## Background
A company runs its own material-handling and press-feeding lines and repairs them in its own workshop. It needs an industrial servo motor for the heavy horizontal axes. A stopped line costs more than a motor, so this is a premium product: price matters, but after uptime.

## Goals
- 82.4 Nm rated at 1,000 rpm (8,629 W), 183.3 Nm peak, up to 1,654 rpm unloaded.
- Rotor inertia below 170 kg cm².
- Absolute position at switch-on over at least 3,500 turns, and a winding temperature signal.
- 20,000 hours of bearing life at rated speed.
- Encoder and shaft seal replaceable without drawing the rotor.

## Constraints
- Volume: 2,000 a year.
- Drive: 680 V DC link, 20 A rated, 49.7 A peak. Power and feedback share one M40 hybrid cable, whose outlet must turn through at least 270 degrees.
- Mounting: metal machine frame, with the pilot and bolt circle of IEC 60072 FF215: 180 j6 pilot, 4 high, and four 14 mm holes on a 215 mm circle.
- Shaft end: 32 k6 x 58, key 10 x 8 x 45, M12 centre thread, shoulder level with the mounting face.
- Shaft load: 2,620 N radial at the middle of the shaft end, with 520 N axial.
- Space: flange and body within 210 mm square; at most 500 mm behind the mounting face, with the outlet turned any way; at most 180 mm above the shaft axis. The mating plug is extra.
- Mass: at most 60 kg, lifted by hoist.
- Environment: −15 to 40 °C, washdown and gear oil; IP67 case, IP65 at the shaft. No cooling water.
- The axes need no holding torque with the power off.
- The maker is a medium-sized motor builder with machining, grinding, presswork, winding, resin and test departments. Foundries, forges, moulders, extruders, sheet-metal shops and electronics firms supply it.

# The design

**How much motor fits behind a 215 bolt circle**

The frame settles the diameter. The mounting bolts sit 76 mm from the axis both ways, so a 190 square body needs recessed corners. I put the recess walls 63 from the axis, which leaves 13 from bolt centre to wall. A 175 stator fits inside, with a 102 bore.

Torque then comes from length. With 240 mm of iron, 82.4 Nm asks for 82.4 / (2 × π/4 × 0.102² × 0.24) = 21 kPa of shear at the bore. A 160 stack would need 32 kPa and lose some 60% more in the copper, from a smaller surface. An induction rotor would add its own heat inside the motor, so I choose permanent magnets: ten poles against twelve teeth, one coil a tooth.

The drive fixes the winding. I aim for 288 V between phases at 1,000 rpm. At 1,654 rpm that is 476 V, just under the 680/√2 = 481 V that the link can give. At 20 A it yields √3 × 288 × 20 / 104.7 = 95 Nm with cold magnets. I estimate 87 Nm hot, and 197 Nm at 49.7 A after saturation.

**Getting the copper in**

Each coil has 54 turns of 1.8 mm wire. Two parallel paths carry 10 A each, or 3.9 A/mm². A one-piece lamination, wound by needle through its slot openings, needs a lane of about 4 mm between coils. That costs about a tenth of the coil's section. So I split the iron. An inner star has twelve teeth joined by 0.6 mm bridges at the bore. Finished coils slide on from outside, with about 1.5 mm between the copper of neighbours, and a yoke ring then slides over dovetails on the teeth. The bridges leak some flux, which I accept.

Both laminations are 0.5 mm M400-50A, bonded by varnish. At 480 of each a motor, stamping dies pay. PPSU channels and moulded PPS caps insulate the coils. A six-layer ring board joins them in star, and epoxy fills the winding under vacuum to carry heat out.

**Holding the stator**

The housing is an extruded 6063-T6 section of about 6.9 kg. In cast iron it would weigh about 18.5 kg and take the motor to nearly 65 kg, over the limit. Its bore is 0.25 smaller than the stator. At 150 °C it opens to 0.28 of play and drops over; at 110 °C it is still 0.07 tight. The bores step up from 173 to 174.75 to 176, so one chucking cuts all three.

The price is stress: 0.25/175 × 69 GPa is 99 MPa on average, and the 5.9 mm wall at the recess roots carries more. I estimate 126 MPa there at 20 °C and about 160 MPa at −15 °C.

**Rotor and shaft**

Forty arc magnets stand in four rows on a core of 88. The rows step by 1.5 degrees, a quarter of the 6 degree cogging period. A 0.5 mm glass band backs up the glue and leaves 0.8 mm of air. Holes under the poles remove 16 kg cm². Core 81, magnets 48, shaft 15, plates and band 4 make about 150 kg cm².

A key and nut would need a groove and a closely held stack length. Instead the core packs shrink onto a plain 50 mm seat, 0.04 tight. At the loosest fit of 0.017 and 0.1 friction, counting only the steel inside the holes, they still hold about 680 Nm.

The shaft is C45. At peak torque its keyed section sees about 31 MPa of nominal torsion. The key presses the hub with 183.3/0.016 = 11.5 kN over 3 × 35 mm, or 109 MPa.

The bearing centres are 313 apart. The front one takes 2,620 × 367.5/313 = 3.08 kN, and about 3.15 kN with the rotor's weight. A 6308, rated about 41 kN, gives 2,200 million turns: some 37,000 hours at 1,000 rpm. It locates the shaft, clamped by a steel keeper. The rear 6306 floats against a 200 N wave spring, so the shaft can grow.

**Two end shields that also centre**

Both shields are A356, gravity die cast and heat treated to T6; at 2,000 a year permanent moulds suit their ribs and pockets. Each has its spigot and bearing seat turned in one chucking. The spigots have a nominal 0.03 of play and do the centring; dowels only set the angle.

Rods through the whole motor would release both ends at once. I use four M8 screws at each end instead. At some 16 kN each and 0.15 friction, 101 mm from the axis, they hold about 970 Nm. The front heads sink 0.5 below the mounting face.

**One outlet, and an encoder that can be changed**

The bought M40 elbow turns 155 degrees each way. A silicone grommet below grips the leads, so they twist only inside the elbow. Three 4 mm² phase leads loop to a keyed plug on the winding board. The loop lets the rear housing come 40 mm off before the phase plug is pulled. The earth lead ends at a screw in that housing. A shielded cable runs to the encoder, which also reads the Pt1000 and sends its value.

The bought inductive encoder counts 4,096 turns and has no bearings, but allows only 0.5 mm of axial error each way. Heat uses much of that, so a shim picked by gauge, from 0 to 0.75 mm, takes out the scatter of the parts.

**Assembly and service**

Coils go onto the star, then yoke and board. The hot housing drops over, and the winding is potted. The rotor, already carrying the front shield, goes in on a fixture against the magnets' pull. The rear shield comes with connector and harness built in; encoder, cover and shaft seal follow.

In service, four cover screws expose the encoder, and two threads in the cover jack it off its O-ring. A new encoder needs its shim and angle set again. The seal comes out from the front once the motor is off the machine and the key is out.

**Check against the brief**

- Rated and peak torque: to be tested; estimates 87 and 197 Nm hot. Unloaded speed: 476 V against 481 V, also to be tested; at −15 °C the magnets ask about 495 V, so the coils need 52 turns or the drive field weakening.
- Inertia: met, about 150 kg cm² calculated against 170.
- Position: met, 4,096 turns against 3,500. Temperature signal: met.
- Bearing life: met by calculation, 37,000 hours against 20,000 (520 N axial adds nothing); grease life to be worked out and tested.
- Shaft loads: met; 2,620 × 29 / 3,217 = 24 MPa of bending and 31 of torsion, tripled for notches, make 176 against some 220 for C45. The 520 N axial goes into the clamped front bearing.
- Encoder and seal service: met.
- Outlet: met, 310 degrees against 270.
- Shaft end: met, with 32.01 ± 0.008 inside k6. Mounting: met in its nominal sizes; the pilot's j6 band has still to be specified.
- Space: met. The body is 190 square (limit 210), 416.5 long behind the face, and about 450 with the outlet turned back (500). The top is 163 above the axis (180).
- Mass: met, about 53 kg against 60, with two M8 lifting threads.
- IP67, IP65, washdown, gear oil and the temperature range: to be tested.
- Price: not costed.

Heat is the main doubt. The copper loses 3 × 20² × 0.205 = 246 W cold and about 350 W hot. The sides offer only some 0.31 m² (113 K of rise at 10 W/m²K), so the machine frame must take part of it. Its share must be worked out with the buyer, or fins added.

The recess roots may take a slight set in the cold: with the bore's tolerance they reach 6063-T6's 170 MPa yield, so the shrink must come down. Warm aluminium outgrows the front bearing by about 0.05 at 80 °C, so the keeper then holds the ring. The encoder's gap comes within a few hundredths of its limit at the worst tolerances, so the front circlip's 0.1 of play must be cut and the sum redone under 520 N. The rotor needs a support, still to be designed, whenever the rear housing is off. A burnt winding means a new stator and housing, because it is potted.

design.py (build123d, millimetres) builds the pieces and their assembly, and ends with product, the parts list, where each made piece names the folder of its shop programs. Its other words: bodies: what moves as one, the first standing still; joins: how the copies of a body hold; joints: a tree, each at 0 in the pose drawn; holds_by: the pair that keeps a setting, or hand, or load; flexible: thin and springy; stops: copies that meet at the end of a range; cables: drawn only; order: each copy with the way it comes from, and how far; show: about six seconds of the product at work; stands: false if it is held, hung or bolted down; mounted: what a wall, door or bench holds; part_of: the larger machine; in_place: wound, tied or threaded where it sits; carries: the load of its use; yearly: how many are made in a year; spec: the ratings, loads, sizes and flows of such a product; drives: what moves each axis; tolerances: datums, sizes and fits that matter, by piece. Part 1 of 3:

FILE: design.py
"""Permanent-magnet servo motor: 190 flange, 10 poles, 82.4 Nm at 1000 rpm, multi-turn encoder, one M40 connector.

Round pieces are built about their own z, which becomes the shaft axis; their y is then up.
"""
import functools
import math

from build123d import *


# Frame section
FRAME = 190
AXIS_Z = FRAME / 2
CROWN_R = 2000
RECESS, RECESS_R, EDGE = 63, 10, 4  # corner recess: wall from the axis, root radius, chamfer
TIE_LONG, TIE_SHORT = 86, 53
FRONT_TIES = [(-TIE_LONG, TIE_SHORT), (TIE_SHORT, TIE_LONG), (TIE_LONG, -TIE_SHORT), (-TIE_SHORT, -TIE_LONG)]
REAR_TIES = [(-TIE_LONG, TIE_SHORT), (TIE_LONG, TIE_SHORT), (TIE_LONG, -TIE_SHORT), (-TIE_LONG, -TIE_SHORT)]
TIE_D, TIE_CLEAR, TIE_TAP, TIE_DRILL = 8, 9, 22, 27
FRONT_DOWEL, REAR_DOWEL = (TIE_LONG, TIE_SHORT), (-TIE_SHORT, -TIE_LONG)
DOWEL_D, DOWEL_L, DOWEL_IN, DOWEL_DRILL, DOWEL_TIGHT, DOWEL_FREE = 5, 12, 7, 4.8, 4.98, 5.1
STOCK, CORE_DRAFT, BLEND, LEAD = 1.5, 2, 2, 0.5  # machining stock, draft of cores, cast fillet, lead-in chamfer
SPIGOT_L, SPIGOT_PLAY, COVER_PLAY = 8, 0.03, 0.1  # the end shields centre the rotor, so their spigots fit closely
CORD, GROOVE_W, GROOVE_DEPTH, GROOVE_AT = 2, 2.7, 1.5, 4  # O-ring grooves
SEAL_LEAD, SEAL_LEAD_L = 0.8, 2.2  # 20 degree mouth of a bore, wider than its O-ring
TAP_DRILL = {3: 2.5, 4: 3.3, 5: 4.2, 6: 5, 8: 6.8, 12: 10.2}

# Front flange: IEC 60072 FF215
FLANGE_T, FLANGE_CORNER_R, FLANGE_DRAFT = 17.5, 8, 1.5
PILOT_D, PILOT_H, PILOT_BORE = 180, 4, 166
PILOT_FLOOR = 2  # floor and seal lie behind the shaft's shoulder, so a hub of any size seats there and runs clear
MOUNT_PCD, MOUNT_D = 215, 14
NOTCH_W, NOTCH_DEPTH, NOTCH_FLARE = 15, 8.5, 1.5
FLANGE_WEB, FLANGE_HUB_D, FLANGE_POCKET_D = 9, 104, 161
RIB_T, FLANGE_RIBS, FLANGE_RIB_TOP = 5, 8, 22
SEAL_BORE, SEAL_D, SEAL_W, SEAL_STOP_D, SEAL_STOP_T = 38, 62, 7, 56, 2  # DIN 3760
SEAL_END = PILOT_FLOOR + SEAL_W
KEEPER_D, KEEPER_BORE, KEEPER_T, KEEPER_PCD, KEEPER_BOSS_D = 120, 79, 4, 106, 13
KEEPER_SCREWS, KEEPER_HOLE, KEEPER_TAP, KEEPER_DRILL = 4, 5.5, 12, 15

# Bearings: bore, outside, width, and where the front face stands
FRONT_BEARING, FRONT_BEARING_X = (40, 90, 23), 14  # 6308
REAR_BEARING, REAR_BEARING_X = (30, 72, 19), 329  # 6306
FRONT_BEARING_END, KEEPER_NIP = FRONT_BEARING_X + FRONT_BEARING[2], 0.25  # a ring that is 0.12 narrow still stands proud of the hub, so the keeper clamps it
FRONT_HUB_END = FRONT_BEARING_END - KEEPER_NIP
FRONT_CLIP, REAR_CLIP = (37.5, 1.75, 4.4), (28.6, 1.5, 3.5)  # DIN 471: groove, thickness, width
CLIP_PLAY, SEAT_PLAY = 0.1, 0.02
FRONT_BEARING_SEAT, REAR_BEARING_SEAT = FRONT_BEARING[1] - 0.03, REAR_BEARING[1] + 0.01  # N7 for the locating ring, H6 for the floating one
CREEP_GROOVE_D, CREEP_X = 75.5, REAR_BEARING_X + REAR_BEARING[2] / 2  # an O-ring, squeezed 12%, keeps the floating ring from creeping and lets it slide
WAVE_D, WAVE_BORE, WAVE_T, WAVE_FITTED, WAVE_DRAWN, WAVES = 71, 62, 0.7, 3, 3.4, 4  # 200 N when fitted

# Housing
HOUSING_L = 325
FRONT_SEAT_D, REAR_SEAT_D, REAR_SEAT_L, RELIEF_W = 173, 176, 12, 1.5
SHRINK = 0.25  # the housing goes over the stator at 150 C; at 110 C it is still 0.07 tight and carries over 3000 Nm
LIFT_FROM_END, LIFT_OFF, LIFT_SPOT_D, LIFT_FLOOR = 35, 47, 26, 93.8
LIFT_POINTS = [(LIFT_OFF, LIFT_FROM_END), (-LIFT_OFF, HOUSING_L - LIFT_FROM_END)]
LIFT_D, LIFT_TAP, LIFT_DRILL = 8, 14.5, 16.5  # for an eye bolt DIN 580 M8, whose shank is 13 long

# Rear housing, measured from its joint face
REAR_X = FLANGE_T + HOUSING_L
REAR_L, REAR_DRAFT, END_SLOPE, END_FLAT_R, END_R, TOP_RIM_R = 68.5, 1, 10, 71, 8, 10
STEP_FLOOR, STEP_FROM, STEP_FLARE, STEP_R, STEP_BLEND = 58, 40, 7, 8, 4  # lowered corners round the screws
HEAD_BORE, HEAD_SEAT, HEAD_OPEN, REAR_SCREW_L = 18, 51.5, 30, 70  # the counterbores open outward at HEAD_OPEN degrees
PAD, PAD_AT, PAD_TOP, PAD_CORNER = 40, 27.5, 96.6, 1
PAD_PITCH, PAD_TAP, PAD_DRILL, LEAD_HOLE, SIGNAL_HOLE, SIGNAL_AT = 30, 9, 12, 28, 18, 32  # the encoder plug passes both holes
REAR_HUB_D, REAR_HUB_END, REAR_POCKET_D, REAR_POCKET_END = 87, -14.5, 164, 53
TUBE_D, CHAMBER_D, ENCODER_FACE, ENCODER_PAD_D = 111, 101, 18, 92
REAR_RIBS, REAR_RIB_TOP = (0, 45, 180, 225, 270, 315), 22  # the leads loop between 45 and 180 degrees
SPRING_FLOOR = REAR_BEARING_X + REAR_BEARING[2] + WAVE_FITTED - REAR_X
EARTH_R, EARTH_ANGLE, EARTH_BOSS_D, EARTH_FACE = 69, 45, 12, 14
LUG_T, LUG_L, LUG_BARREL_D, LUG_BARREL_L, WASHER_T = 1, 14, 5.8, 6, 0.5  # DIN 46234 4-6 under a spring washer
M4_TAP, M4_DRILL, M4_CLEAR = 9, 12, 4.5

# Rear cover
COVER_D, COVER_TOP_D, COVER_H, COVER_R = 136, 129, 5.5, 2
COVER_WALL, COVER_SEAT_D, COVER_SPIGOT_L, COVER_RIBS, COVER_BLEND = 3, 104, 7, 6, 0.8
COVER_PCD, COVER_SCREWS, COVER_SINK_D = 116, 4, 9
JACK_THREADS = 2  # two of the cover's screws, turned into these, push it off its O-ring
CHUCK_D, CHUCK_T, CHUCK_H = 88, 3, 5  # cast ring that the lathe holds it by, faced off afterwards

# Encoder and its clamp
ENCODER_D, ENCODER_FLANGE_D, ENCODER_FLANGE_T, ENCODER_PILOT_L, ENCODER_L = 58, 65, 3, 3, 28
TAPER_D, TAPER_L, TAPER, ENCODER_SCREW_L, ENCODER_SCREW_SEAT = 9.25, 12, 0.1, 50, 20
PLUG, PLUG_IN = (16, 10, 6), 5
SHIM_BORE, SHIM_SEAT_D, SHIM_T = 58.5, 66, 0.5  # sets the encoder's gap to the middle of its 1 mm of travel; picked from 0 to 0.75 in steps of 0.05
SHIM_FLOOR = ENCODER_FACE - SHIM_T
CLAMP_D, CLAMP_BORE, CLAMP_T, CLAMP_PCD, CLAMP_SCREWS = 90, 59, 6, 80, 3
CLAMP_NIP = SHIM_T + 0.15  # the clamp, screwed down with 2 Nm, still nips an encoder that needs no shim

# Stator: a star of twelve teeth, joined by thin bridges at the bore, takes the finished coils from outside; the yoke then slides over its dovetails
STACK_X, STACK_L, LAMINA = 68, 240, 0.5
LAMINAS, STACK_MID, STACK_END = round(STACK_L / LAMINA), STACK_X + STACK_L / 2, STACK_X + STACK_L
STATOR_D, STATOR_BORE, TEETH = 175, 102, 12
TOOTH_W, SLOT_TOP, SLOT_BOTTOM, SLOT_R, TIP_T, BRIDGE_L, BRIDGE_T = 13, 53.5, 79, 10, 1.7, 5, 0.6
DOVETAIL_NECK, DOVETAIL_HEAD, DOVETAIL_H, PUNCH_R = 7, 9, 3, 0.4
DOVETAIL_LAND = 0.6  # straight at head and neck, so the punches have no acute corners
DOVETAIL_PLAY = 0.05  # the shrink fit closes it at the shoulders, resin fills the rest
TOOTH_ANGLES = [360 / TEETH * (k + 0.5) for k in range(TEETH)]
COIL_PLAY, COIL_END_PLAY = 0.1, 0.5  # round the tooth
WINDOW_W, WINDOW_L = TOOTH_W + 2 * COIL_PLAY, STACK_L + 2 * COIL_END_PLAY
LINER_T, LINER_LAP, LINER_SHORT = 0.5, 3, 0.3  # the liners overlap the caps: 4 of creepage from wire to iron
SADDLE_W, SADDLE_H, SADDLE_R, SADDLE_WALL = WINDOW_W + 2 * LINER_T, 6.5, 3, 2.5
CAP_H, CAP_INNER, CAP_OUTER, CAP_DRAFT = 19, (2, 20), (1.2, 37), 0.5  # walls: thickness, width
COIL_FROM, COIL_TO = SLOT_TOP + LINER_T, SLOT_BOTTOM - COIL_PLAY - CAP_OUTER[0]
TURNS, WIRE_D, TAILS = 54, 1.8, (66, 73.5)  # layers of 12, 11, 12, 10, 7 and 2 turns; 288 V between phases at 1000 rpm
COIL_BUILD, COIL_GAP = 11, 1.5  # thickest side; resin between neighbours
POTTING_H = COIL_END_PLAY + CAP_H
BOARD_D, BOARD_BORE, BOARD_T, TAIL_HOLE, PHASE_HOLE = 170, 122, 2, 2.1, 3
BOARD_X = STACK_END + POTTING_H
HEADER_R, HEADER_ANGLE, POLE_PITCH, HEADER_H, HEADER_WALL, HEADER_PIN_D = 70, 150, 10, 14, 1.2, 2.6
PHASE_PLUG, PHASE_PLUG_IN, POLE_PLACES = (27, 24, 10), 12, [(k * POLE_PITCH, 0) for k in (-1, 0, 1)]  # poles U, V, W
SENSOR_D, SENSOR_L, SENSOR_R, SENSOR_ANGLE = 3, 9, 57.5, 120  # its sleeve and the resin part the encoder's 5 V circuit from the coils
SENSOR_PLUG, SENSOR_PLUG_IN, SENSOR_HEAD_H, SENSOR_WALL = (5.5, 9, 3.5), 5, 8, 0.6

# Rotor
POLES, ROWS, STAGGER = 10, 4, 1.5
ROW_L, MAGNET_L = STACK_L / ROWS, 59.5  # a magnet stays within a pack that is half a sheet short
CORE_D, CORE_BORE, CORE_GRIP = 88, 50, 0.04  # packs and plates slide on at 160 C and shrink tight, whatever their length
POLE_RIB_W, POLE_RIB_H, LIGHT_PCD, LIGHT_D = 1.6, 1, 66, 10
MAGNET_T, MAGNET_EDGE, MAGNET_ARC, BAND_T = 5.7, 2.5, 33.5, 0.5
ROTOR_D = CORE_D + 2 * MAGNET_T
PLATE_T, PLATE_BORE, TRIM_PCD, TRIM_D, TRIM_HOLES = 5, 49.95, 84, 4, 12  # still tight at 110 C

# Shaft: end 32 k6 x 58 with DIN 332 D M12 centre, key DIN 6885 A
SHAFT_D, SHAFT_L, K_FIT = 32, 58, 0.01
KEY_W, KEY_H, KEY_L, KEY_DEPTH, KEYWAY_W = 10, 8, 45, 5, 9.96  # keyway P9
CENTRE_D, CENTRE_TAP, CENTRE_DRILL, CENTRE_MOUTH = 12, 28, 37, 16
TRACK_END, COLLAR_D, COLLAR_L, NECK_D, SHAFT_END = SEAL_END + LEAD, 58, 6, 38, 355.5
COLLAR_END, ROTOR_END = STACK_X - PLATE_T, STACK_END + PLATE_T
CORE_END = ROTOR_END + 3
TAPER_DEPTH, TAPER_TAP, TAPER_DRILL = 14, 28, 32

# Connector, measured from the middle of its underside
GASKET_T, GASKET_FITTED = 0.5, 0.4
BASE_T, BASE_H, SCALLOP_D = 4.6, 19, 8.8
SWIVEL_D, SWIVEL_FLOOR, WAY_D, SWIVEL_RANGE, STOP_ARC = 31, 6, 25, 155, 20
RING_AT, RING_T, SWIVEL_SEAL_AT = 8, 1.2, 15
WIPER_AT, WIPER_W, WIPER_T, WIPER_WAVES, SPRING_PRESS = 10.5, 1.8, 0.3, 8, 0.15  # contact spring across the swivel
PLUG_Z, BARREL_D, BARREL_END, COLUMN_D, NECK_H = 40.2, 42.5, -58.7, 34.6, 3.6
NOSE_END, NOSE_D, THREAD_D, THREAD_FROM, THREAD_PITCH, CRESTS, NOSE_SEAL_X = -76.7, 38, 40, -74.3, 1.5, 5, -61.4
HUMP = [(-47, 42, 61.3), (-42, 48.5, 61.5), (-34, 52, 61.9), (-26, 55.3, 62.9), (-18, 58.6, 64.3), (-10, 61.6, 65.4), (-2, 63.6, 65.9), (8, 63.6, 66.1), (20, 63.2, 65.2)]  # x, crease, crown
WAIST_BLENDS = (20, 8)  # from the barrel's side into the column
LID_FROM, LID_SEAM, EAR_SEAM, EAR_W, LID_SCREW, LID_SEAT = -18.4, 58, 54, 9, (-14, 17.5), 59.7
LID_BORE, LID_SEAL_BORE, LID_CORD = 28.3, 26, 1.5
WIRE_SEAL_T, WIRE_SEAL_FREE = 3, 3.5  # the mat behind the insert, fitted and free
INSERT_D, INSERT_END, SHROUD_L = 31.5, -81, 12
CONTACT_TIP, CONTACT_L, CHAMBER_L = -78, 26, 4  # the crimps end inside the insert: 7.6 of creepage to the shell
INSERT_BACK = CONTACT_TIP + CONTACT_L + CHAMBER_L
EARTH_TIP = CONTACT_TIP - 2  # earth makes first and breaks last
EARTH_SPRING_T, EARTH_SPRING_W, EARTH_SPRING_L = 0.5, 5, 8
GROMMET_D, GROMMET_T, GROMMET_TOP, LEAD_D, SIGNAL_D = 29.5, 5, -1, 3.6, 4.5
LEAD_WAYS = {"A": (2, -7.5), "B": (-3.5, -3), "C": (-3.5, 3), "PE": (2, 7.5), "encoder": (SIGNAL_AT - PAD_AT, 0)}
LEAD_CRESTS = {"A": 44, "B": 40, "C": 40, "PE": 45, "encoder": 50}  # the leads bow up in the elbow, as slack for the swivel
POWER_PINS = {"A": (-9.8, -2.9), "B": (-4.1, -9.5), "C": (4.1, -9.5), "D": (9.8, -2.9), "PE": (0, 0)}
AUX_PINS = [(9.8, 4.1), (7, 7.8), (-7, 7.8), (-9.8, 4.1)]
CLUSTER_Z, CLUSTER_R, PIN_DS = 8.2, 2.4, (3.6, 2, 1)


def tan(degrees):
    return math.tan(math.radians(degrees))


def polar(r, degrees):
    return r * math.cos(math.radians(degrees)), r * math.sin(math.radians(degrees))


def circle_of(pcd, count, start=45):
    return [polar(pcd / 2, start + 360 * k / count) for k in range(count)]


def crown(across, inset=0):
    """Distance of a crowned side from the axis."""
    return FRAME / 2 - CROWN_R + math.sqrt((CROWN_R - inset) ** 2 - across**2)


def outline(points, plane=Plane.XZ):
    """A closed sketch through (a, b) or (a, b, corner radius); on XZ it is the half section of a round piece."""
    with BuildSketch() as sketch:
        with BuildLine():
            Polyline([p[:2] for p in points], close=True)
        make_face()
        for a, b, radius in (p for p in points if len(p) == 3):
            fillet(sketch.vertices().sort_by_distance((a, b, 0))[0], radius)
    return plane * sketch.sketch


def spigot(d, root, tip, play=SPIGOT_PLAY):
    """Half section of a spigot from its root to its tip, with O-ring groove and lead-in."""
    r, way = (d - play) / 2, math.copysign(1, tip - root)
    near, far = (root + way * (GROOVE_AT + s * GROOVE_W / 2) for s in (-1, 1))
    floor = d / 2 - GROOVE_DEPTH
    return [(r, root), (r, near), (floor, near), (floor, far), (r, far), (r, tip - way * LEAD), (r - LEAD, tip)]


def blind_hole(d, depth, drill, drilled):
    """A tapped or reamed hole down from z = 0."""
    with BuildPart() as hole:
        revolve(outline([(0, 0), (d / 2, 0), (d / 2, -depth), (drill / 2, -depth), (drill / 2, -drilled), (0, -drilled - drill / 2 / tan(70))]), Axis.Z)
    return hole.part


def tapped(d, thread, drilled):
    return blind_hole(d, thread, TAP_DRILL[d], drilled)


def dowel_hole(d):
    return blind_hole(d, DOWEL_IN, DOWEL_DRILL, DOWEL_IN + LEAD)


def facing(z, way=1):
    """The face at height z, looking up or down, with x and y as the piece's when it looks up."""
    return Plane((0, 0, z), (1, 0, 0), (0, 0, way))


def under(points):
    """Points as seen on a face that looks down."""
    return [(x, -y) for x, y in points]


def crowned_square(inset=0, corner=0):
    with BuildSketch() as sketch:
        far = crown(crown(FRAME / 2, inset), inset)
        with BuildLine():
            for a in range(0, 360, 90):
                ThreePointArc(polar(far * math.sqrt(2), a - 45), polar(FRAME / 2 - inset, a), polar(far * math.sqrt(2), a + 45))
        make_face()
        if corner:
            fillet(sketch.vertices(), corner)
    return sketch.sketch


def corner_recesses(inset=0, both=True):
    """The four corners that leave room for the mounting bolts; both: chamfer the upright walls too."""
    wall, far = RECESS - inset, FRAME / 2 + EDGE
    lip = crown(RECESS - EDGE) - EDGE - inset
    upright = [(wall - (far - lip), far), (wall, lip)] if both else [(wall, far)]
    corner = outline([(far, far), *upright, (wall, wall, RECESS_R + inset), (lip, wall), (far, wall - (far - lip))], Plane.XY)
    with BuildSketch() as sketch:
        add(corner)
        mirror(about=Plane.YZ)
        mirror(about=Plane.XZ)
    return sketch.sketch


def housing_section():
    with BuildSketch() as sketch:
        add(crowned_square())
        add(corner_recesses(), mode=Mode.SUBTRACT)
    return sketch.sketch


def make_housing():
    front, stator, rear = FRONT_SEAT_D / 2, (STATOR_D - SHRINK) / 2, REAR_SEAT_D / 2
    shoulder, step = STACK_X - FLANGE_T, HOUSING_L - REAR_SEAT_L
    with BuildPart() as housing:
        extrude(housing_section(), HOUSING_L, dir=(0, 0, 1))
        revolve(outline([(0, 0), (front + SEAL_LEAD, 0), (front, SEAL_LEAD_L), (front, shoulder), (rear, shoulder), (rear, shoulder + RELIEF_W), (stator, shoulder + RELIEF_W),
                         (stator, step - 3 * LEAD), (rear, step), (rear, HOUSING_L - SEAL_LEAD_L), (rear + SEAL_LEAD, HOUSING_L), (0, HOUSING_L)]), Axis.Z, mode=Mode.SUBTRACT)
        for face, ties, dowel in ((facing(0, -1), under(FRONT_TIES), under([FRONT_DOWEL])), (facing(HOUSING_L), REAR_TIES, [REAR_DOWEL])):
            with Locations(face):
                with Locations(ties):
                    add(tapped(TIE_D, TIE_TAP, TIE_DRILL), mode=Mode.SUBTRACT)
                with Locations(dowel):
                    add(dowel_hole(DOWEL_TIGHT), mode=Mode.SUBTRACT)
        for across, along in LIFT_POINTS:
            with Locations(Plane((across, LIFT_FLOOR, along), z_dir=(0, 1, 0))):
                Cylinder(LIFT_SPOT_D / 2, EDGE, align=(Align.CENTER, Align.CENTER, Align.MIN), mode=Mode.SUBTRACT)
                add(tapped(LIFT_D, LIFT_TAP, LIFT_DRILL), mode=Mode.SUBTRACT)
    return housing.part


def rib(inner, outer, top, root):
    """A drafted radial rib along x, from its free edge at top to its root."""
    spread = abs(top - root) * tan(CORE_DRAFT)
    section = [(-RIB_T / 2, top), (RIB_T / 2, top), (RIB_T / 2 + spread, root), (-RIB_T / 2 - spread, root)]
    with BuildPart() as web:
        extrude(outline(section, Plane.YZ.offset(inner)), outer - inner, dir=(1, 0, 0))
    return web.part


def inside_edges(part, within):
    """The sharp inside edges of a casting, up to a distance from its axis."""
    sides = {}
    for face in part.faces():
        for edge in face.edges():
            sides.setdefault(edge, []).append(face)

    def hollow(spot, faces):
        a, b = faces[0].normal_at(spot), faces[-1].normal_at(spot)
        return math.hypot(spot.X, spot.Y) < within and a.get_angle(b) > 20 and part.is_inside(spot + (a - b).normalized() * 0.05)

    return [edge for edge, faces in sides.items() if hollow(edge @ 0.5, faces)]


@functools.cache
def flange_casting():
    """The front flange as it leaves the die, with its machining stock."""
    slope, back, face = tan(CORE_DRAFT), FLANGE_T + STOCK, -STOCK
    nose, rim, hub = -PILOT_H - STOCK, FLANGE_T + SPIGOT_L + STOCK, FRONT_HUB_END + STOCK
    pilot, seat, pocket, boss = PILOT_D / 2 + STOCK, FRONT_SEAT_D / 2 + STOCK, FLANGE_POCKET_D / 2, FLANGE_HUB_D / 2
    bore, eye = FRONT_BEARING[1] / 2 - STOCK, SEAL_STOP_D / 2 - STOCK
    floor = FRONT_BEARING_X + STOCK
    with BuildPart() as casting:
        loft([Plane.XY.offset(z) * crowned_square(inset, FLANGE_CORNER_R - inset) for z in (face, back) for inset in [(FLANGE_T - z) * tan(FLANGE_DRAFT)]], ruled=True)
        Cylinder(pocket + 3, 4 * FLANGE_T, mode=Mode.SUBTRACT)
        revolve(outline([(eye - 0.5, PILOT_FLOOR), (PILOT_BORE / 2 - 1, PILOT_FLOOR, 2), (PILOT_BORE / 2 + 0.5, nose), (pilot - 0.3, nose), (pilot, face, BLEND), (pilot + 2.5, face), (pilot + 2.5, back),
                         (seat + 0.5, back, BLEND), (seat, rim), (pocket, rim), (pocket - (rim - FLANGE_WEB) * slope, FLANGE_WEB, 4), (boss + (hub - FLANGE_WEB) * slope, FLANGE_WEB, 4), (boss, hub),
                         (bore, hub), (bore - (hub - floor) * slope, floor, 2), (eye, floor)]), Axis.Z)
        with PolarLocations(0, FLANGE_RIBS):
            add(rib(boss - 2, pocket + 2, FLANGE_RIB_TOP, FLANGE_WEB - 1))
        with Locations(facing(FLANGE_WEB - 1)), Locations(circle_of(KEEPER_PCD, KEEPER_SCREWS)):
            Cone(KEEPER_BOSS_D / 2 + (hub - FLANGE_WEB + 1) * slope, KEEPER_BOSS_D / 2, hub - FLANGE_WEB + 1, align=(Align.CENTER, Align.CENTER, Align.MIN))
        fillet(inside_edges(casting.part, pocket + 1), BLEND)
    return casting.part


def screw_notch():
    """The notch for a front screw's head, open toward +x."""
    half, side = NOTCH_W / 2, crown(TIE_SHORT) - NOTCH_FLARE
    with BuildSketch() as sketch:
        add(outline([(TIE_LONG, half), (side, half), (side + 3, half + 3), (side + 3, -half - 3), (side, -half), (TIE_LONG, -half)], Plane.XY))
        with Locations((TIE_LONG, 0)):
            Circle(half)
    return Pos(0, -TIE_SHORT) * sketch.sketch


def make_front_flange():
    pilot, seal, stop, bore, relief = PILOT_D / 2, SEAL_D / 2, SEAL_STOP_D / 2, FRONT_BEARING_SEAT / 2, KEEPER_BORE / 2
    rim, web = FLANGE_T + SPIGOT_L, SEAL_END + SEAL_STOP_T
    with BuildPart() as flange:
        add(flange_casting())
        revolve(outline([(0, -PILOT_H), (pilot - 1, -PILOT_H), (pilot, 1 - PILOT_H), (pilot, 0), (FRAME, 0), (FRAME, -FLANGE_T), (0, -FLANGE_T)]), Axis.Z, mode=Mode.SUBTRACT)
        revolve(outline([(FRAME, FLANGE_T), *spigot(FRONT_SEAT_D, FLANGE_T, rim), (KEEPER_D / 2 + 5, rim), (KEEPER_D / 2 + 5, FRONT_HUB_END), (0, FRONT_HUB_END), (0, 3 * FLANGE_T), (FRAME, 3 * FLANGE_T)]), Axis.Z, mode=Mode.SUBTRACT)
        revolve(outline([(0, PILOT_FLOOR), (seal + LEAD, PILOT_FLOOR), (seal, PILOT_FLOOR + LEAD), (seal, SEAL_END), (stop, SEAL_END), (stop, web), (relief, web), (relief, FRONT_BEARING_X),
                         (bore, FRONT_BEARING_X), (bore, FRONT_HUB_END - LEAD), (bore + LEAD, FRONT_HUB_END), (0, FRONT_HUB_END)]), Axis.Z, mode=Mode.SUBTRACT)
        with BuildSketch():
            with PolarLocations(0, len(FRONT_TIES)):
                add(screw_notch())
        extrude(amount=NOTCH_DEPTH, mode=Mode.SUBTRACT)
        with Locations(facing(FLANGE_T)):
            with Locations(FRONT_TIES):
                Hole(TIE_CLEAR / 2, FLANGE_T)
            with Locations(circle_of(MOUNT_PCD, 4)):
                Hole(MOUNT_D / 2, FLANGE_T)
            with Locations(FRONT_DOWEL):
                add(dowel_hole(DOWEL_FREE), mode=Mode.SUBTRACT)
        with Locations(facing(FRONT_HUB_END)), Locations(circle_of(KEEPER_PCD, KEEPER_SCREWS)):
            add(tapped(5, KEEPER_TAP, KEEPER_DRILL), mode=Mode.SUBTRACT)
    return flange.part


def end_height(r):
    """The rear housing's coned end at radius r."""
    return REAR_L - (r - END_FLAT_R) * tan(END_SLOPE)


def upright_bar():
    """What bounds the top and bottom arms of the rear housing: their chamfer runs round the end."""
    def side(out):
        x, top = RECESS - EDGE, crown(RECESS - EDGE) + out
        tip, waist = (end_height(math.hypot(x, y)) + out for y in (crown(x), STEP_FROM))
        corner, foot = top - tip * tan(REAR_DRAFT), top + EDGE * tan(REAR_DRAFT)
        half = [(foot, -EDGE), (corner, tip + 0.3 - out * tan(END_SLOPE), END_R + out), (STEP_FROM / 2, waist + STEP_FROM / 2 * tan(END_SLOPE) * 0.7 + 0.3)]
        return [*half, *((-p[0], *p[1:]) for p in half[::-1])]

    with BuildPart() as bar:
        planes = [(Plane.YZ.offset(s * (RECESS - EDGE - out)).rotated((0, -s * REAR_DRAFT, 0)), out) for s, out in ((-1, -EDGE - 1), (-1, EDGE), (1, EDGE), (1, -EDGE - 1))]
        loft([outline(side(out), plane) for plane, out in planes], ruled=True)
    return bar.part


def step_edges(part):
    """The edges round the floors of the rear housing's lowered corners."""
    return [e for e in part.edges() if all(abs((e @ k).Z - STEP_FLOOR) < 0.01 for k in (0, 0.5, 1))]


@functools.cache
def rear_skin():
    """The rear housing's outer shape as one solid, from the parting to the cover's seat."""
    low, high = -STOCK, REAR_L + STOCK
    inset = [(z, z * tan(REAR_DRAFT)) for z in (low, high + 1)]
    with BuildPart() as corners:
        loft([Plane.XY.offset(z) * corner_recesses(i, both=False).faces().sort_by_distance((FRAME, FRAME, 0))[0] for z, i in inset], ruled=True)
        far = FRAME / 2 + EDGE
        loft([outline([(far, far), (wall, far), (wall, y, radius), (far, y)], Plane.XY.offset(z))
              for z, wall, y, radius in ((STEP_FLOOR, RECESS - EDGE - 1, STEP_FROM, STEP_R), (high + 1, RECESS - EDGE - 3, STEP_FROM - STEP_FLARE - 1, 2 * STEP_R))], ruled=True)
        with Locations((RECESS - 2 * EDGE, RECESS + RECESS_R + 2, low)):
            Box(FRAME / 4, FRAME / 4, high - low + 1, align=Align.MIN)
        add(upright_bar(), mode=Mode.SUBTRACT)
    with BuildPart() as skin:
        loft([Plane.XY.offset(z) * crowned_square(i) for z, i in inset], ruled=True)
        revolve(outline([(0, low), (FRAME, low), (FRAME, end_height(FRAME)), (END_FLAT_R, REAR_L), (END_FLAT_R - LEAD, high), (0, high)]), Axis.Z, mode=Mode.INTERSECT)
        for axis, radius in ((Axis.Y, TOP_RIM_R), (Axis.X, END_R)):
            rims = skin.edges().filter_by(lambda e: STEP_FLOOR < (e @ 0.5).Z < REAR_L - 1 and e.length > FRAME / 2 and abs((e @ 0.5).dot(axis.direction)) > TIE_LONG + EDGE)
            fillet(rims, radius)
        for corner in (corners.part, mirror(corners.part, Plane.YZ, mode=Mode.PRIVATE)):
            with PolarLocations(0, 2):
                add(corner, mode=Mode.SUBTRACT)
        fillet([e for e in step_edges(skin.part) if abs((e @ 0.5).Y) < STEP_FROM + 1], STEP_BLEND)
        fillet([e for e in step_edges(skin.part) if abs((e @ 0.5).X) < RECESS + LEAD and e.length > RECESS_R], BLEND)
    return skin.part


def pad_face(y):
    """A face on top of the rear housing, about the connector's axis."""
    return Plane((0, y, PAD_AT), (1, 0, 0), (0, 1, 0))


def pad_outline():
    with BuildSketch() as sketch:
        Rectangle(PAD, PAD)
        chamfer(sketch.vertices(), PAD_CORNER)
    return sketch.sketch


PAD_SCREWS = circle_of(PAD_PITCH * math.sqrt(2), 4)


@functools.cache
def rear_casting():
    """The rear housing as it leaves the die, with its machining stock."""
    slope, joint, top = tan(CORE_DRAFT), -STOCK, REAR_L + STOCK
    rim, hub, floor = -SPIGOT_L - STOCK, REAR_HUB_END - STOCK, SPRING_FLOOR - STOCK
    seat, pocket, tube, boss, chamber = REAR_SEAT_D / 2 + STOCK, REAR_POCKET_D / 2, TUBE_D / 2, REAR_HUB_D / 2, CHAMBER_D / 2
    bore, eye, pad, well = REAR_BEARING[1] / 2 - STOCK, ENCODER_D / 2 - STOCK, ENCODER_PAD_D / 2, ENCODER_FACE - 1
    with BuildPart() as casting:
        add(rear_skin())
        Cylinder(pocket + 2, 2 * (REAR_POCKET_END + 2), mode=Mode.SUBTRACT)
        Cylinder(chamber + 2, 4 * REAR_L, mode=Mode.SUBTRACT)
        revolve(outline([(eye, floor), (bore - (floor - hub) * slope, floor, 2), (bore, hub), (boss, hub), (boss + (1 - hub) * slope, 1, 5), (tube, well - 4, 5),
                         (tube + (REAR_POCKET_END - well + 4) * slope, REAR_POCKET_END), (pocket - (REAR_POCKET_END - rim) * slope, REAR_POCKET_END), (pocket, rim), (seat, rim), (seat + 0.5, joint, BLEND),
                         (seat + 3, joint), (seat + 0.5, 1), (seat + 0.5, STEP_FLOOR - 1), (chamber + 4, STEP_FLOOR), (chamber + 4, top), (chamber, top), (chamber - (top - well) * slope, well), (pad + 1, well), (pad, ENCODER_FACE + STOCK),
                         (eye - 0.5, ENCODER_FACE + STOCK)]), Axis.Z)
        for angle in REAR_RIBS:
            add(rib(tube - 1, pocket + 1, REAR_RIB_TOP, REAR_POCKET_END + 1), rotation=(0, 0, angle))
        with Locations((*polar(EARTH_R, EARTH_ANGLE), EARTH_FACE - STOCK)):
            length = REAR_POCKET_END + 1 - EARTH_FACE + STOCK
            Cone(EARTH_BOSS_D / 2, EARTH_BOSS_D / 2 + length * slope, length, align=(Align.CENTER, Align.CENTER, Align.MIN))
        fillet([e for e in inside_edges(casting.part, pocket + 1) if math.hypot((e @ 0.5).X, (e @ 0.5).Y) > tube and (e @ 0.5).Z < REAR_POCKET_END + 1], BLEND)
        extrude(pad_face(PAD_TOP + STOCK) * pad_outline(), -4 * STOCK)
    return casting.part


def head_exit(x, y):
    """Where a rear screw's counterbore has run out of the side."""
    out = polar(HEAD_BORE, HEAD_OPEN)
    return x + math.copysign(out[0], x), y + math.copysign(out[1], y)


def make_rear_housing():
    bore, eye, mouth = REAR_BEARING_SEAT / 2, (ENCODER_D + SEAT_PLAY) / 2, COVER_SEAT_D / 2
    hub, depth = REAR_HUB_D / 2 + 3, REAR_L - COVER_SPIGOT_L - 1
    with BuildPart() as housing:
        add(rear_casting())
        revolve(outline([(FRAME, 0), *spigot(REAR_SEAT_D, 0, -SPIGOT_L), (hub, -SPIGOT_L), (hub, REAR_HUB_END), (0, REAR_HUB_END), (0, -REAR_L), (FRAME, -REAR_L)]), Axis.Z, mode=Mode.SUBTRACT)
        revolve(outline([(0, REAR_HUB_END), (bore + LEAD, REAR_HUB_END), (bore, REAR_HUB_END + LEAD), (bore, SPRING_FLOOR), (eye, SPRING_FLOOR), (eye, SHIM_FLOOR - LEAD), (eye + LEAD, SHIM_FLOOR),
                         (SHIM_SEAT_D / 2, SHIM_FLOOR), (SHIM_SEAT_D / 2, ENCODER_FACE),
                         (ENCODER_PAD_D / 2 + 1, ENCODER_FACE), (ENCODER_PAD_D / 2 + 1, depth), (mouth, depth), (mouth, REAR_L - SEAL_LEAD_L), (mouth + SEAL_LEAD, REAR_L), (FRAME, REAR_L), (FRAME, 2 * REAR_L), (0, 2 * REAR_L)]),
                Axis.Z, mode=Mode.SUBTRACT)
        with Locations(facing(CREEP_X - REAR_X)):
            Cylinder(CREEP_GROOVE_D / 2, GROOVE_W, mode=Mode.SUBTRACT)
        with BuildSketch(Plane.XY.offset(HEAD_SEAT)):
            for tie in REAR_TIES:
                SlotCenterPoint(head_exit(*tie), tie, HEAD_BORE)
        extrude(amount=REAR_L - HEAD_SEAT, mode=Mode.SUBTRACT)
        with Locations(facing(REAR_L)):
            with Locations(REAR_TIES):
                Hole(TIE_CLEAR / 2, REAR_L)
            with Locations(circle_of(COVER_PCD, COVER_SCREWS)):
                add(tapped(4, M4_TAP, M4_DRILL - 1), mode=Mode.SUBTRACT)
        with Locations(facing(ENCODER_FACE)), Locations(circle_of(CLAMP_PCD, CLAMP_SCREWS, 30)):
            add(tapped(4, M4_TAP, M4_DRILL), mode=Mode.SUBTRACT)
        with Locations(facing(0, -1)), Locations(under([REAR_DOWEL])):
            add(dowel_hole(DOWEL_FREE), mode=Mode.SUBTRACT)
        with Locations(facing(EARTH_FACE, -1)), Locations(under([polar(EARTH_R, EARTH_ANGLE)])):
            Cylinder(EARTH_BOSS_D / 2 + 2, 2 * STOCK, align=(Align.CENTER, Align.CENTER, Align.MIN), mode=Mode.SUBTRACT)
            add(tapped(4, M4_TAP, M4_DRILL), mode=Mode.SUBTRACT)
        with Locations(pad_face(PAD_TOP)):
            Box(2 * PAD, 2 * PAD, 2 * STOCK, align=(Align.CENTER, Align.CENTER, Align.MIN), mode=Mode.SUBTRACT)
            Hole(LEAD_HOLE / 2, PAD_TOP - REAR_POCKET_D / 2 + 6)
            with Locations(PAD_SCREWS):
                add(tapped(4, PAD_TAP, PAD_DRILL), mode=Mode.SUBTRACT)
            with Locations((0, PAD_AT - SIGNAL_AT)):
                Hole(SIGNAL_HOLE / 2, PAD_TOP - ENCODER_PAD_D / 2)
    return housing.part


@functools.cache
def cover_casting():
    """The rear cover as it leaves the die, with its chucking ring and 0.5 of stock on the spigot and both faces."""
    seat, inner, tip, roof = COVER_SEAT_D / 2 + LEAD, COVER_SEAT_D / 2 - GROOVE_DEPTH - COVER_WALL, -COVER_SPIGOT_L - LEAD, COVER_H - COVER_WALL
    rim = COVER_D / 2 + LEAD * (COVER_D - COVER_TOP_D) / 2 / COVER_H
    top, flat, ring, slope = COVER_H + LEAD, COVER_TOP_D / 2 - COVER_R, CHUCK_D / 2, CHUCK_H * tan(CORE_DRAFT)
    with BuildPart() as casting:
        revolve(outline([(0, top), (ring - CHUCK_T - 2 * slope, top, COVER_BLEND), (ring - CHUCK_T, COVER_H + CHUCK_H), (ring, COVER_H + CHUCK_H), (ring + slope, top, COVER_BLEND), (flat - 2, top), (flat, COVER_H),
                         (COVER_TOP_D / 2, COVER_H, COVER_R), (rim, -LEAD), (seat + 0.3, -LEAD, COVER_BLEND), (seat, tip), (inner, tip), (inner - 0.7, roof, 1.5), (0, roof)]), Axis.Z)
        for k in range(COVER_RIBS // 2):
            extrude(outline([(-1, roof - COVER_WALL), (1, roof - COVER_WALL), (1.3, roof + 1), (-1.3, roof + 1)], Plane.YZ.rotated((0, 0, 360 * k / COVER_RIBS))), inner + 1, both=True)
        fillet(inside_edges(casting.part, seat), COVER_BLEND)
    return casting.part


def make_rear_cover():
    inner = COVER_SEAT_D / 2 - 2 * COVER_WALL
    with BuildPart() as cover:
        add(cover_casting())
        revolve(outline([(COVER_D, 0), *spigot(COVER_SEAT_D, 0, -COVER_SPIGOT_L, COVER_PLAY), (inner, -COVER_SPIGOT_L), (inner, -2 * COVER_SPIGOT_L), (COVER_D, -2 * COVER_SPIGOT_L)]), Axis.Z, mode=Mode.SUBTRACT)
        split(bisect_by=facing(COVER_H), keep=Keep.BOTTOM)
        with Locations(facing(COVER_H)):
            with Locations(circle_of(COVER_PCD, COVER_SCREWS)):
                CounterSinkHole(M4_CLEAR / 2, COVER_SINK_D / 2, COVER_H, 90)
            with Locations(circle_of(COVER_PCD, JACK_THREADS, 90)):
                Hole(4 / 2, COVER_H)
    return cover.part


def shaft_front(stock=0):
    """Half section of the drive end up to the collar, without the circlip groove; stock stays on what is ground."""
    end, track, journal = (SHAFT_D + K_FIT) / 2 + stock, SEAL_BORE / 2 + stock, (FRONT_BEARING[0] + K_FIT) / 2 + stock
    collar, lead = COLLAR_END - COLLAR_L, LEAD + stock
    return [(end - 1 - stock, -SHAFT_L), (end, 1 + stock - SHAFT_L), (end, 0), (track - lead, 0), (track, 2 * lead), (track, TRACK_END), (journal - lead + 0.2, TRACK_END), (journal, TRACK_END + lead - 0.2), (journal, FRONT_BEARING_END),
            (CORE_BORE / 2 - LEAD, FRONT_BEARING_END), (CORE_BORE / 2, FRONT_BEARING_END + LEAD), (CORE_BORE / 2, collar), (COLLAR_D / 2 - LEAD, collar), (COLLAR_D / 2, collar + LEAD), (COLLAR_D / 2, COLLAR_END)]


def shaft_rear(stock=0):
    """Half section from the encoder end up to the collar."""
    journal, core = (REAR_BEARING[0] + K_FIT) / 2 + stock, (CORE_BORE + CORE_GRIP) / 2 + stock
    return [(journal - 1 - stock, SHAFT_END), (journal, SHAFT_END - 1 - stock), (journal, REAR_BEARING_X), (NECK_D / 2 - LEAD, REAR_BEARING_X), (NECK_D / 2, REAR_BEARING_X - LEAD), (NECK_D / 2, CORE_END),
            (core - LEAD - stock, CORE_END), (core, CORE_END - 3 * (LEAD + stock)), (core, COLLAR_END)]


CLIP_GROOVES = [(FRONT_CLIP[0], FRONT_BEARING_X - FRONT_CLIP[1] - CLIP_PLAY, FRONT_BEARING_X),
                (REAR_CLIP[0], REAR_BEARING_X + REAR_BEARING[2], REAR_BEARING_X + REAR_BEARING[2] + REAR_CLIP[1] + CLIP_PLAY)]


def make_shaft():
    mouth, foot = TAPER_D / 2, (TAPER_D - TAPER * TAPER_DEPTH) / 2
    with BuildPart() as shaft:
        revolve(outline([(0, -SHAFT_L), *shaft_front(), *shaft_rear()[::-1], (0, SHAFT_END)]), Axis.Z)
        for d, start, end in CLIP_GROOVES:
            revolve(outline([(d / 2, start), (d, start), (d, end), (d / 2, end)]), Axis.Z, mode=Mode.SUBTRACT)
        with Locations(facing(-SHAFT_L, -1)):
            add(tapped(CENTRE_D, CENTRE_TAP, CENTRE_DRILL), mode=Mode.SUBTRACT)
            Cone(0, CENTRE_MOUTH / 2, CENTRE_MOUTH / 2 / tan(30), align=(Align.CENTER, Align.CENTER, Align.MAX), mode=Mode.SUBTRACT)
        revolve(outline([(0, SHAFT_END), (mouth, SHAFT_END), (foot, SHAFT_END - TAPER_DEPTH), (0, SHAFT_END - TAPER_DEPTH)]), Axis.Z, mode=Mode.SUBTRACT)
        with Locations(facing(SHAFT_END)):
            add(tapped(5, TAPER_TAP, TAPER_DRILL), mode=Mode.SUBTRACT)
            Cone(0, mouth + LEAD, (mouth + LEAD) / tan(30), align=(Align.CENTER, Align.CENTER, Align.MAX), mode=Mode.SUBTRACT)
        with BuildSketch(Plane((SHAFT_D / 2 - KEY_DEPTH, 0, -SHAFT_L / 2), (0, 0, 1), (1, 0, 0))):
            SlotOverall(KEY_L, KEYWAY_W)
        extrude(amount=KEY_H, mode=Mode.SUBTRACT)
    return shaft.part


def make_key():
    with BuildPart() as key:
        with BuildSketch(Plane((0, 0, 0), (0, 0, 1), (1, 0, 0))):
            SlotOverall(KEY_L, KEY_W)
        extrude(amount=KEY_H)
        chamfer(key.faces().sort_by(Axis.X)[-1].edges(), 0.4)
    return key.part


def turned(points, degrees):
    """Points of an outline, with their radii, turned about the axis."""
    return [(*tuple(Vector(x, y).rotate(Axis.Z, degrees))[:2], *radius) for x, y, *radius in points]


def both_sides(half):
    return [*((x, -y, *radius) for x, y, *radius in half[::-1]), *half]


def dovetail(play=0):
    """Half of a tooth's end, from its head to its neck."""
    top, head, neck = SLOT_BOTTOM + DOVETAIL_H, DOVETAIL_HEAD / 2 - play, DOVETAIL_NECK / 2 - play
    return [(top - play, head, PUNCH_R), (top - DOVETAIL_LAND, head), (SLOT_BOTTOM + DOVETAIL_LAND, neck), (SLOT_BOTTOM - play, neck, PUNCH_R)]


def tooth_outline():
    """One tooth of the star about +x, from bridge to bridge."""
    tip = turned([(STATOR_BORE / 2 + t, -BRIDGE_L / 2, PUNCH_R) for t in (TIP_T, BRIDGE_T)], 180 / TEETH)
    return both_sides([*dovetail(DOVETAIL_PLAY), (SLOT_BOTTOM - DOVETAIL_PLAY, TOOTH_W / 2, PUNCH_R), (SLOT_TOP, TOOTH_W / 2, PUNCH_R), *tip])


def yoke_outline():
    """The yoke's inner edge behind one tooth, up to the middle of the next slot."""
    return [*both_sides(dovetail()), (SLOT_BOTTOM, SLOT_BOTTOM * tan(180 / TEETH), SLOT_R)]


def all_teeth(points):
    return [p for angle in TOOTH_ANGLES for p in turned(points, angle)]


def make_stator_lamination():
    bridge = [(STATOR_BORE / 2 + BRIDGE_T, 0)]
    with BuildPart() as lamination:
        with BuildSketch():
            with PolarLocations(0, TEETH, TOOTH_ANGLES[0]):
                add(outline([(0, 0), *turned(bridge, -180 / TEETH), *tooth_outline(), *turned(bridge, 180 / TEETH)], Plane.XY))
            Circle(STATOR_BORE / 2, mode=Mode.SUBTRACT)
        extrude(amount=LAMINA)
    return lamination.part


def make_yoke_lamination():
    with BuildPart() as lamination:
        with BuildSketch():
            Circle(STATOR_D / 2)
            add(outline(all_teeth(yoke_outline()), Plane.XY), mode=Mode.SUBTRACT)
        extrude(amount=LAMINA)
    return lamination.part


@functools.cache
def make_slot_liner():
    """A channel round one side of a coil."""
    inner, outer = (x * tan(180 / TEETH) - LINER_SHORT for x in (SLOT_TOP, COIL_TO))
    back, floor, end = WINDOW_W / 2, SADDLE_W / 2, COIL_TO + LINER_T
    with BuildPart() as liner:
        extrude(outline([(SLOT_TOP, inner), (SLOT_TOP, back, LINER_T), (end, back, LINER_T), (end, outer), (COIL_TO, outer), (COIL_TO, floor), (COIL_FROM, floor), (COIL_FROM, inner)], Plane.XY),
                WINDOW_L / 2 + LINER_LAP, both=True)
    return liner.part


@functools.cache
def make_tooth_cap():
    """Closes a coil's window at the end of a tooth, which points along x; its cored foot lies between the two liners."""
    length, top = COIL_TO - COIL_FROM, SADDLE_H - SADDLE_WALL
    with BuildPart() as cap:
        with BuildSketch(Plane.XY.offset(LINER_LAP)):
            with Locations((COIL_FROM + length / 2, 0)):
                Rectangle(length + 2 * LINER_T, WINDOW_W)
        extrude(amount=-LINER_LAP)
        extrude(outline(both_sides([(LINER_LAP, SADDLE_W / 2), (SADDLE_H, SADDLE_W / 2, SADDLE_R)]), Plane((COIL_FROM - LINER_T, 0, 0), (0, 0, 1), (1, 0, 0))), length + 2 * LINER_T, dir=(1, 0, 0))
        for x, wall in ((COIL_FROM - CAP_INNER[0] / 2, CAP_INNER), (COIL_TO + CAP_OUTER[0] / 2, CAP_OUTER)):
            with BuildSketch(Plane.XY.offset(LINER_LAP)):
                with Locations((x, 0)):
                    Rectangle(*wall)
            extrude(amount=CAP_H - LINER_LAP, taper=CAP_DRAFT)
        with BuildSketch():
            with Locations((COIL_FROM + length / 2, 0)):
                RectangleRounded(length - 2 * CAP_INNER[0], WINDOW_W - 2 * SADDLE_WALL, SADDLE_WALL / 2)
        extrude(amount=top, taper=2 * CAP_DRAFT, mode=Mode.SUBTRACT)
        fillet(cap.edges().filter_by_position(Axis.Z, top, top), SADDLE_WALL / 3)
    return cap.part


@functools.cache
def make_coil():
    """Wound in layers over caps and liners on a mandrel, and bonded by heat. The turns are one solid, with start and finish standing up for the board"""
    def turn(x, build):
        with BuildSketch() as sketch:
            RectangleRounded(SADDLE_W + 2 * build, WINDOW_L + 2 * (SADDLE_H + build), SADDLE_R + build)
        return Plane((x, 0, 0), (0, 1, 0), (1, 0, 0)) * sketch.sketch

    slope, taken = tan(180 / TEETH), (SADDLE_W + COIL_GAP) / 2
    full = (COIL_BUILD + taken) / slope
    with BuildPart() as coil:
        loft([turn(COIL_FROM, COIL_FROM * slope - taken), turn(full, COIL_BUILD), turn(COIL_TO, COIL_BUILD)], ruled=True)
        extrude(turn(SLOT_TOP, 0), SLOT_BOTTOM - SLOT_TOP, mode=Mode.SUBTRACT)
        with BuildSketch(Plane.XY.offset(WINDOW_L / 2 + 2 * SADDLE_H)):
            with Locations([(x, 0) for x in TAILS]):
                Circle(WIRE_D / 2)
        extrude(amount=CAP_H + BOARD_T + 1 - 2 * SADDLE_H)
    return coil.part

def make_potting(rear):
    """The resin round one end of the winding; one pour under vacuum fills both ends, the slots and the dovetails"""
    middle, over = Pos(0, 0, -STACK_L / 2), Rot(180, 0, 0)
    with BuildPart() as resin:
        with BuildSketch():
            Circle((STATOR_D - SHRINK if rear else FRONT_SEAT_D) / 2)
            Circle(STATOR_BORE / 2, mode=Mode.SUBTRACT)
        extrude(amount=POTTING_H)
        with PolarLocations(0, TEETH, TOOTH_ANGLES[0]):
            add(Pos(0, 0, COIL_END_PLAY) * make_tooth_cap(), mode=Mode.SUBTRACT)
            add([middle * make_slot_liner(), middle * over * make_slot_liner()], mode=Mode.SUBTRACT)
            add((middle if rear else middle * over) * make_coil(), mode=Mode.SUBTRACT)
        if rear:
            with Locations((*polar(SENSOR_R, SENSOR_ANGLE), POTTING_H)):
                Hole(SENSOR_D / 2, SENSOR_L)
    return resin.part


def make_front_potting():
    return make_potting(False)


def make_rear_potting():
    return make_potting(True)


PHASE_PADS = turned([(x, HEADER_R) for x, _ in POLE_PLACES], HEADER_ANGLE - 90)


def make_connection_board():
    with BuildPart() as board:
        with BuildSketch():
            Circle(BOARD_D / 2)
            Circle(BOARD_BORE / 2, mode=Mode.SUBTRACT)
            with Locations([polar(r, a) for a in TOOTH_ANGLES for r in TAILS]):
                Circle(TAIL_HOLE / 2, mode=Mode.SUBTRACT)
            with Locations(PHASE_PADS):
                Circle(PHASE_HOLE / 2, mode=Mode.SUBTRACT)
        extrude(amount=BOARD_T)
    return board.part


def plug_outline(plug, grip=0):
    """A plug's section, with its polarising corner."""
    w, t, corner = (plug[0] + grip) / 2, (plug[2] + grip) / 2, plug[2] / 3
    return [(-w, -t), (w, -t), (w, t - corner), (w - corner, t), (-w, t)]


def make_plug(plug):
    with BuildPart() as body:
        extrude(outline(plug_outline(plug, 0.04), Plane.XY), plug[1], dir=(0, 0, 1))
    return body.part


def make_socket(plug, depth, wall, height):
    with BuildPart() as socket:
        Box(plug[0] + 2 * wall, plug[2] + 2 * wall, height, align=(Align.CENTER, Align.CENTER, Align.MIN))
        extrude(outline(plug_outline(plug), Plane.XY.offset(height)), depth, dir=(0, 0, -1), mode=Mode.SUBTRACT)
        chamfer(socket.faces().sort_by(Axis.Z)[-1].inner_wires()[0].edges(), wall / 2)
    return socket.part


def make_phase_header():
    with BuildPart() as header:
        add(make_socket(PHASE_PLUG, PHASE_PLUG_IN, HEADER_WALL, HEADER_H))
        with BuildSketch(Plane.XY.offset(-BOARD_T)):
            with Locations(POLE_PLACES):
                Circle(HEADER_PIN_D / 2)
        extrude(amount=HEADER_H)
    return header.part


def make_phase_plug():
    with BuildPart() as plug:
        add(make_plug(PHASE_PLUG))
        with Locations(facing(0, -1)), Locations(POLE_PLACES):
            Hole(HEADER_PIN_D / 2, PHASE_PLUG_IN)
    return plug.part


def make_sensor_plug():
    return make_plug(SENSOR_PLUG)


def make_temperature_sensor():
    """The probe lies in the resin; its socket stands above."""
    with BuildPart() as sensor:
        add(make_socket(SENSOR_PLUG, SENSOR_PLUG_IN, SENSOR_WALL, SENSOR_HEAD_H))
        Cylinder(SENSOR_D / 2, SENSOR_L, align=(Align.CENTER, Align.CENTER, Align.MAX))
    return sensor.part


def make_rotor_lamination():
    with BuildPart() as lamination:
        with BuildSketch():
            Circle(CORE_D / 2)
            with PolarLocations(CORE_D / 2, POLES, 180 / POLES):
                Rectangle(2 * POLE_RIB_H, POLE_RIB_W)
            with PolarLocations(LIGHT_PCD / 2, POLES):
                Circle(LIGHT_D / 2, mode=Mode.SUBTRACT)
            Circle(CORE_BORE / 2, mode=Mode.SUBTRACT)
        extrude(amount=LAMINA)
    return lamination.part


def make_magnet():
    """Thick in the middle and thin at the edges, for a sinusoidal field."""
    seat, edge, half = CORE_D / 2, CORE_D / 2 + MAGNET_EDGE, MAGNET_ARC / 2
    with BuildPart() as magnet:
        with BuildSketch():
            with BuildLine():
                ThreePointArc(polar(seat, -half), (seat, 0), polar(seat, half))
                Line(polar(seat, half), polar(edge, half))
                ThreePointArc(polar(edge, half), (seat + MAGNET_T, 0), polar(edge, -half))
                Line(polar(edge, -half), polar(seat, -half))
            make_face()
        extrude(amount=MAGNET_L, dir=(0, 0, 1))
    return magnet.part


def make_rotor_band():
    with BuildPart() as band:
        with BuildSketch():
            Circle(ROTOR_D / 2 + BAND_T)
            Circle(ROTOR_D / 2, mode=Mode.SUBTRACT)
        extrude(amount=STACK_L + 2 * (PLATE_T - LEAD))
    return band.part


def make_balancing_plate():
    """The ring of holes takes the balancing putty."""
    with BuildPart() as plate:
        with BuildSketch():
            Circle(ROTOR_D / 2)
            Circle(PLATE_BORE / 2, mode=Mode.SUBTRACT)
        extrude(amount=PLATE_T)
        chamfer(plate.edges().filter_by(GeomType.CIRCLE), LEAD)
        with PolarLocations(TRIM_PCD / 2, TRIM_HOLES):
            Hole(TRIM_D / 2)
    return plate.part


def make_bearing_keeper():
    with BuildPart() as keeper:
        with BuildSketch():
            Circle(KEEPER_D / 2)
            Circle(KEEPER_BORE / 2, mode=Mode.SUBTRACT)
            with Locations(circle_of(KEEPER_PCD, KEEPER_SCREWS)):
                Circle(KEEPER_HOLE / 2, mode=Mode.SUBTRACT)
        extrude(amount=KEEPER_T)
    return keeper.part


def make_inner_ring(bore, outside, width):
    r, land = bore / 2, bore / 2 + 0.16 * (outside - bore)
    with BuildPart() as ring:
        revolve(outline([(r, 0, 1), (land, 0), (land, width), (r, width, 1)]), Axis.Z)
        with Locations((0, 0, width / 2)):
            Torus((outside + bore) / 4, 0.15 * (outside - bore) + 0.03, mode=Mode.SUBTRACT)
    return ring.part


def make_outer_ring(bore, outside, width):
    """Balls, cage and both shields are drawn as part of it"""
    r, land, lip = outside / 2, outside / 2 - 0.13 * (outside - bore), bore / 2 + 0.16 * (outside - bore) + 0.05
    with BuildPart() as ring:
        revolve(outline([(lip, 0.6), (land, 0.6), (land, 0), (r, 0, 1), (r, width, 1), (land, width), (land, width - 0.6), (lip, width - 0.6)]), Axis.Z)
        with Locations((0, 0, width / 2)):
            Torus((outside + bore) / 4, 0.15 * (outside - bore))
    return ring.part


def make_circlip(groove, thickness, width):
    with BuildPart() as clip:
        with BuildSketch():
            with Locations((0, -width / 5)):
                Circle(groove / 2 + 0.8 * width)
            with Locations([(s * 3.6, groove / 2 + 2.4) for s in (-1, 1)]):
                Circle(2.8)
                Circle(1.1, mode=Mode.SUBTRACT)
            Circle(groove / 2, mode=Mode.SUBTRACT)
            with Locations((0, groove / 2)):
                Rectangle(2, 4 * width, mode=Mode.SUBTRACT)
        extrude(amount=thickness)
    return clip.part


def make_wave_spring():
    """Free it stands 5.5 high; it is drawn 0.2 into each face that it presses"""
    swing, steps = (WAVE_DRAWN - WAVE_T) / 2, 8 * WAVES
    with BuildPart() as spring:
        for k in range(steps + 1):
            angle = 2 + 356 * k / steps
            centre = (*polar((WAVE_D + WAVE_BORE) / 4, angle), WAVE_FITTED / 2 + swing * math.sin(math.radians(WAVES * angle)))
            with BuildSketch(Plane(centre, polar(1, angle), polar(1, angle - 90))):
                Rectangle((WAVE_D - WAVE_BORE) / 2, WAVE_T)
        loft()
    return spring.part


def make_shaft_seal():
    """Cased seal with garter spring and dust lip, standing on its back; the spring side faces out, toward water and oil, and grease lies between the lips.

    At its free size: the lips stand 0.6 and 0.2 into their track and the rubber rim 0.2 into its bore.
    """
    r, lip = SEAL_D / 2 + 0.2, SEAL_BORE / 2 - 0.6
    with BuildPart() as seal:
        revolve(outline([(lip + 0.4, 0), (r - LEAD, 0), (r, LEAD), (r, SEAL_W), (r - 2, SEAL_W), (r - 2, 2), (lip + 3, 2), (lip + 3, 3.5), (lip + 4, 4.5), (lip + 3, 6), (lip + 1.2, 6), (lip, 5.2), (lip, 4),
                         (lip + 1.6, 2.5), (lip + 1.6, 1.2), (lip + 0.4, 0.5)]), Axis.Z)
    return seal.part


def make_o_ring(bore, cord=CORD):
    with BuildPart() as ring:
        Torus((bore + cord) / 2, cord / 2)
    return ring.part


def make_encoder_body():
    r, flange = ENCODER_D / 2, ENCODER_FLANGE_D / 2
    with BuildPart() as body:
        revolve(outline([(10.1, -ENCODER_PILOT_L), (r - LEAD, -ENCODER_PILOT_L), (r, LEAD - ENCODER_PILOT_L), (r, 0), (flange, 0), (flange, ENCODER_FLANGE_T), (r, ENCODER_FLANGE_T),
                         (r, ENCODER_L, 2), (7, ENCODER_L), (7, ENCODER_L - 2), (10.1, ENCODER_L - 2)]), Axis.Z)
        extrude(outline(plug_outline(PLUG), Plane((0, r - PLUG_IN, SIGNAL_AT - ENCODER_FACE), (1, 0, 0), (0, 1, 0))), PLUG_IN, dir=(0, 1, 0), mode=Mode.SUBTRACT)
    return body.part


def make_encoder_rotor():
    """Its 1:10 cone seats in the shaft's end."""
    mouth = SHAFT_END - REAR_X - ENCODER_FACE
    with BuildPart() as rotor:
        revolve(outline([(2.7, mouth - TAPER_L), ((TAPER_D - TAPER * TAPER_L) / 2, mouth - TAPER_L), ((TAPER_D + TAPER) / 2, mouth + 1), (10, mouth + 1), (10, ENCODER_L - 2.5),
                         (5, ENCODER_L - 2.5), (5, ENCODER_SCREW_SEAT), (2.7, ENCODER_SCREW_SEAT)]), Axis.Z)
    return rotor.part


def make_encoder_plug():
    return make_plug(PLUG)


def make_encoder_shim():
    with BuildPart() as shim:
        with BuildSketch():
            Circle(ENCODER_FLANGE_D / 2)
            Circle(SHIM_BORE / 2, mode=Mode.SUBTRACT)
        extrude(amount=SHIM_T)
    return shim.part


def make_encoder_clamp():
    """Its recess is shallower than the encoder's flange."""
    r, bore, recess, depth = CLAMP_D / 2, CLAMP_BORE / 2, ENCODER_FLANGE_D / 2 + LEAD, ENCODER_FLANGE_T - CLAMP_NIP
    with BuildPart() as clamp:
        revolve(outline([(recess + LEAD, 0), (r - LEAD, 0), (r, LEAD), (r, CLAMP_T), (bore, CLAMP_T), (bore, depth), (recess, depth), (recess, LEAD)]), Axis.Z)
        with Locations(circle_of(CLAMP_PCD, CLAMP_SCREWS, 30)):
            Hole(M4_CLEAR / 2)
    return clamp.part


def make_earth_lug():
    with BuildPart() as lug:
        with BuildSketch():
            Circle(4)
            Rectangle(LUG_L - LUG_BARREL_L + 1, 5, align=(Align.MIN, Align.CENTER))
            Circle(2.15, mode=Mode.SUBTRACT)
        extrude(amount=LUG_T)
        with BuildSketch(Plane((LUG_L, 0, LUG_BARREL_D / 2), z_dir=(-1, 0, 0))):
            Circle(LUG_BARREL_D / 2)
            Circle(LEAD_D / 2, mode=Mode.SUBTRACT)
        extrude(amount=LUG_BARREL_L)
    return lug.part


def make_earth_washer():
    """A waved spring washer, pressed flat."""
    with BuildPart() as washer:
        with BuildSketch():
            Circle(4.5)
            Circle(2.15, mode=Mode.SUBTRACT)
        extrude(amount=WASHER_T)
    return washer.part


def make_connector_gasket():
    with BuildPart() as gasket:
        with BuildSketch():
            add(pad_outline())
            Circle(LEAD_HOLE / 2, mode=Mode.SUBTRACT)
            with Locations(PAD_SCREWS):
                Circle(M4_CLEAR / 2, mode=Mode.SUBTRACT)
        extrude(amount=GASKET_T)
    return gasket.part


def sector(inner, outer, start, end):
    with BuildSketch() as sketch:
        with BuildLine():
            for r in (inner, outer):
                ThreePointArc(polar(r, start), polar(r, (start + end) / 2), polar(r, end))
            for a in (start, end):
                Line(polar(inner, a), polar(outer, a))
        make_face()
    return sketch.sketch
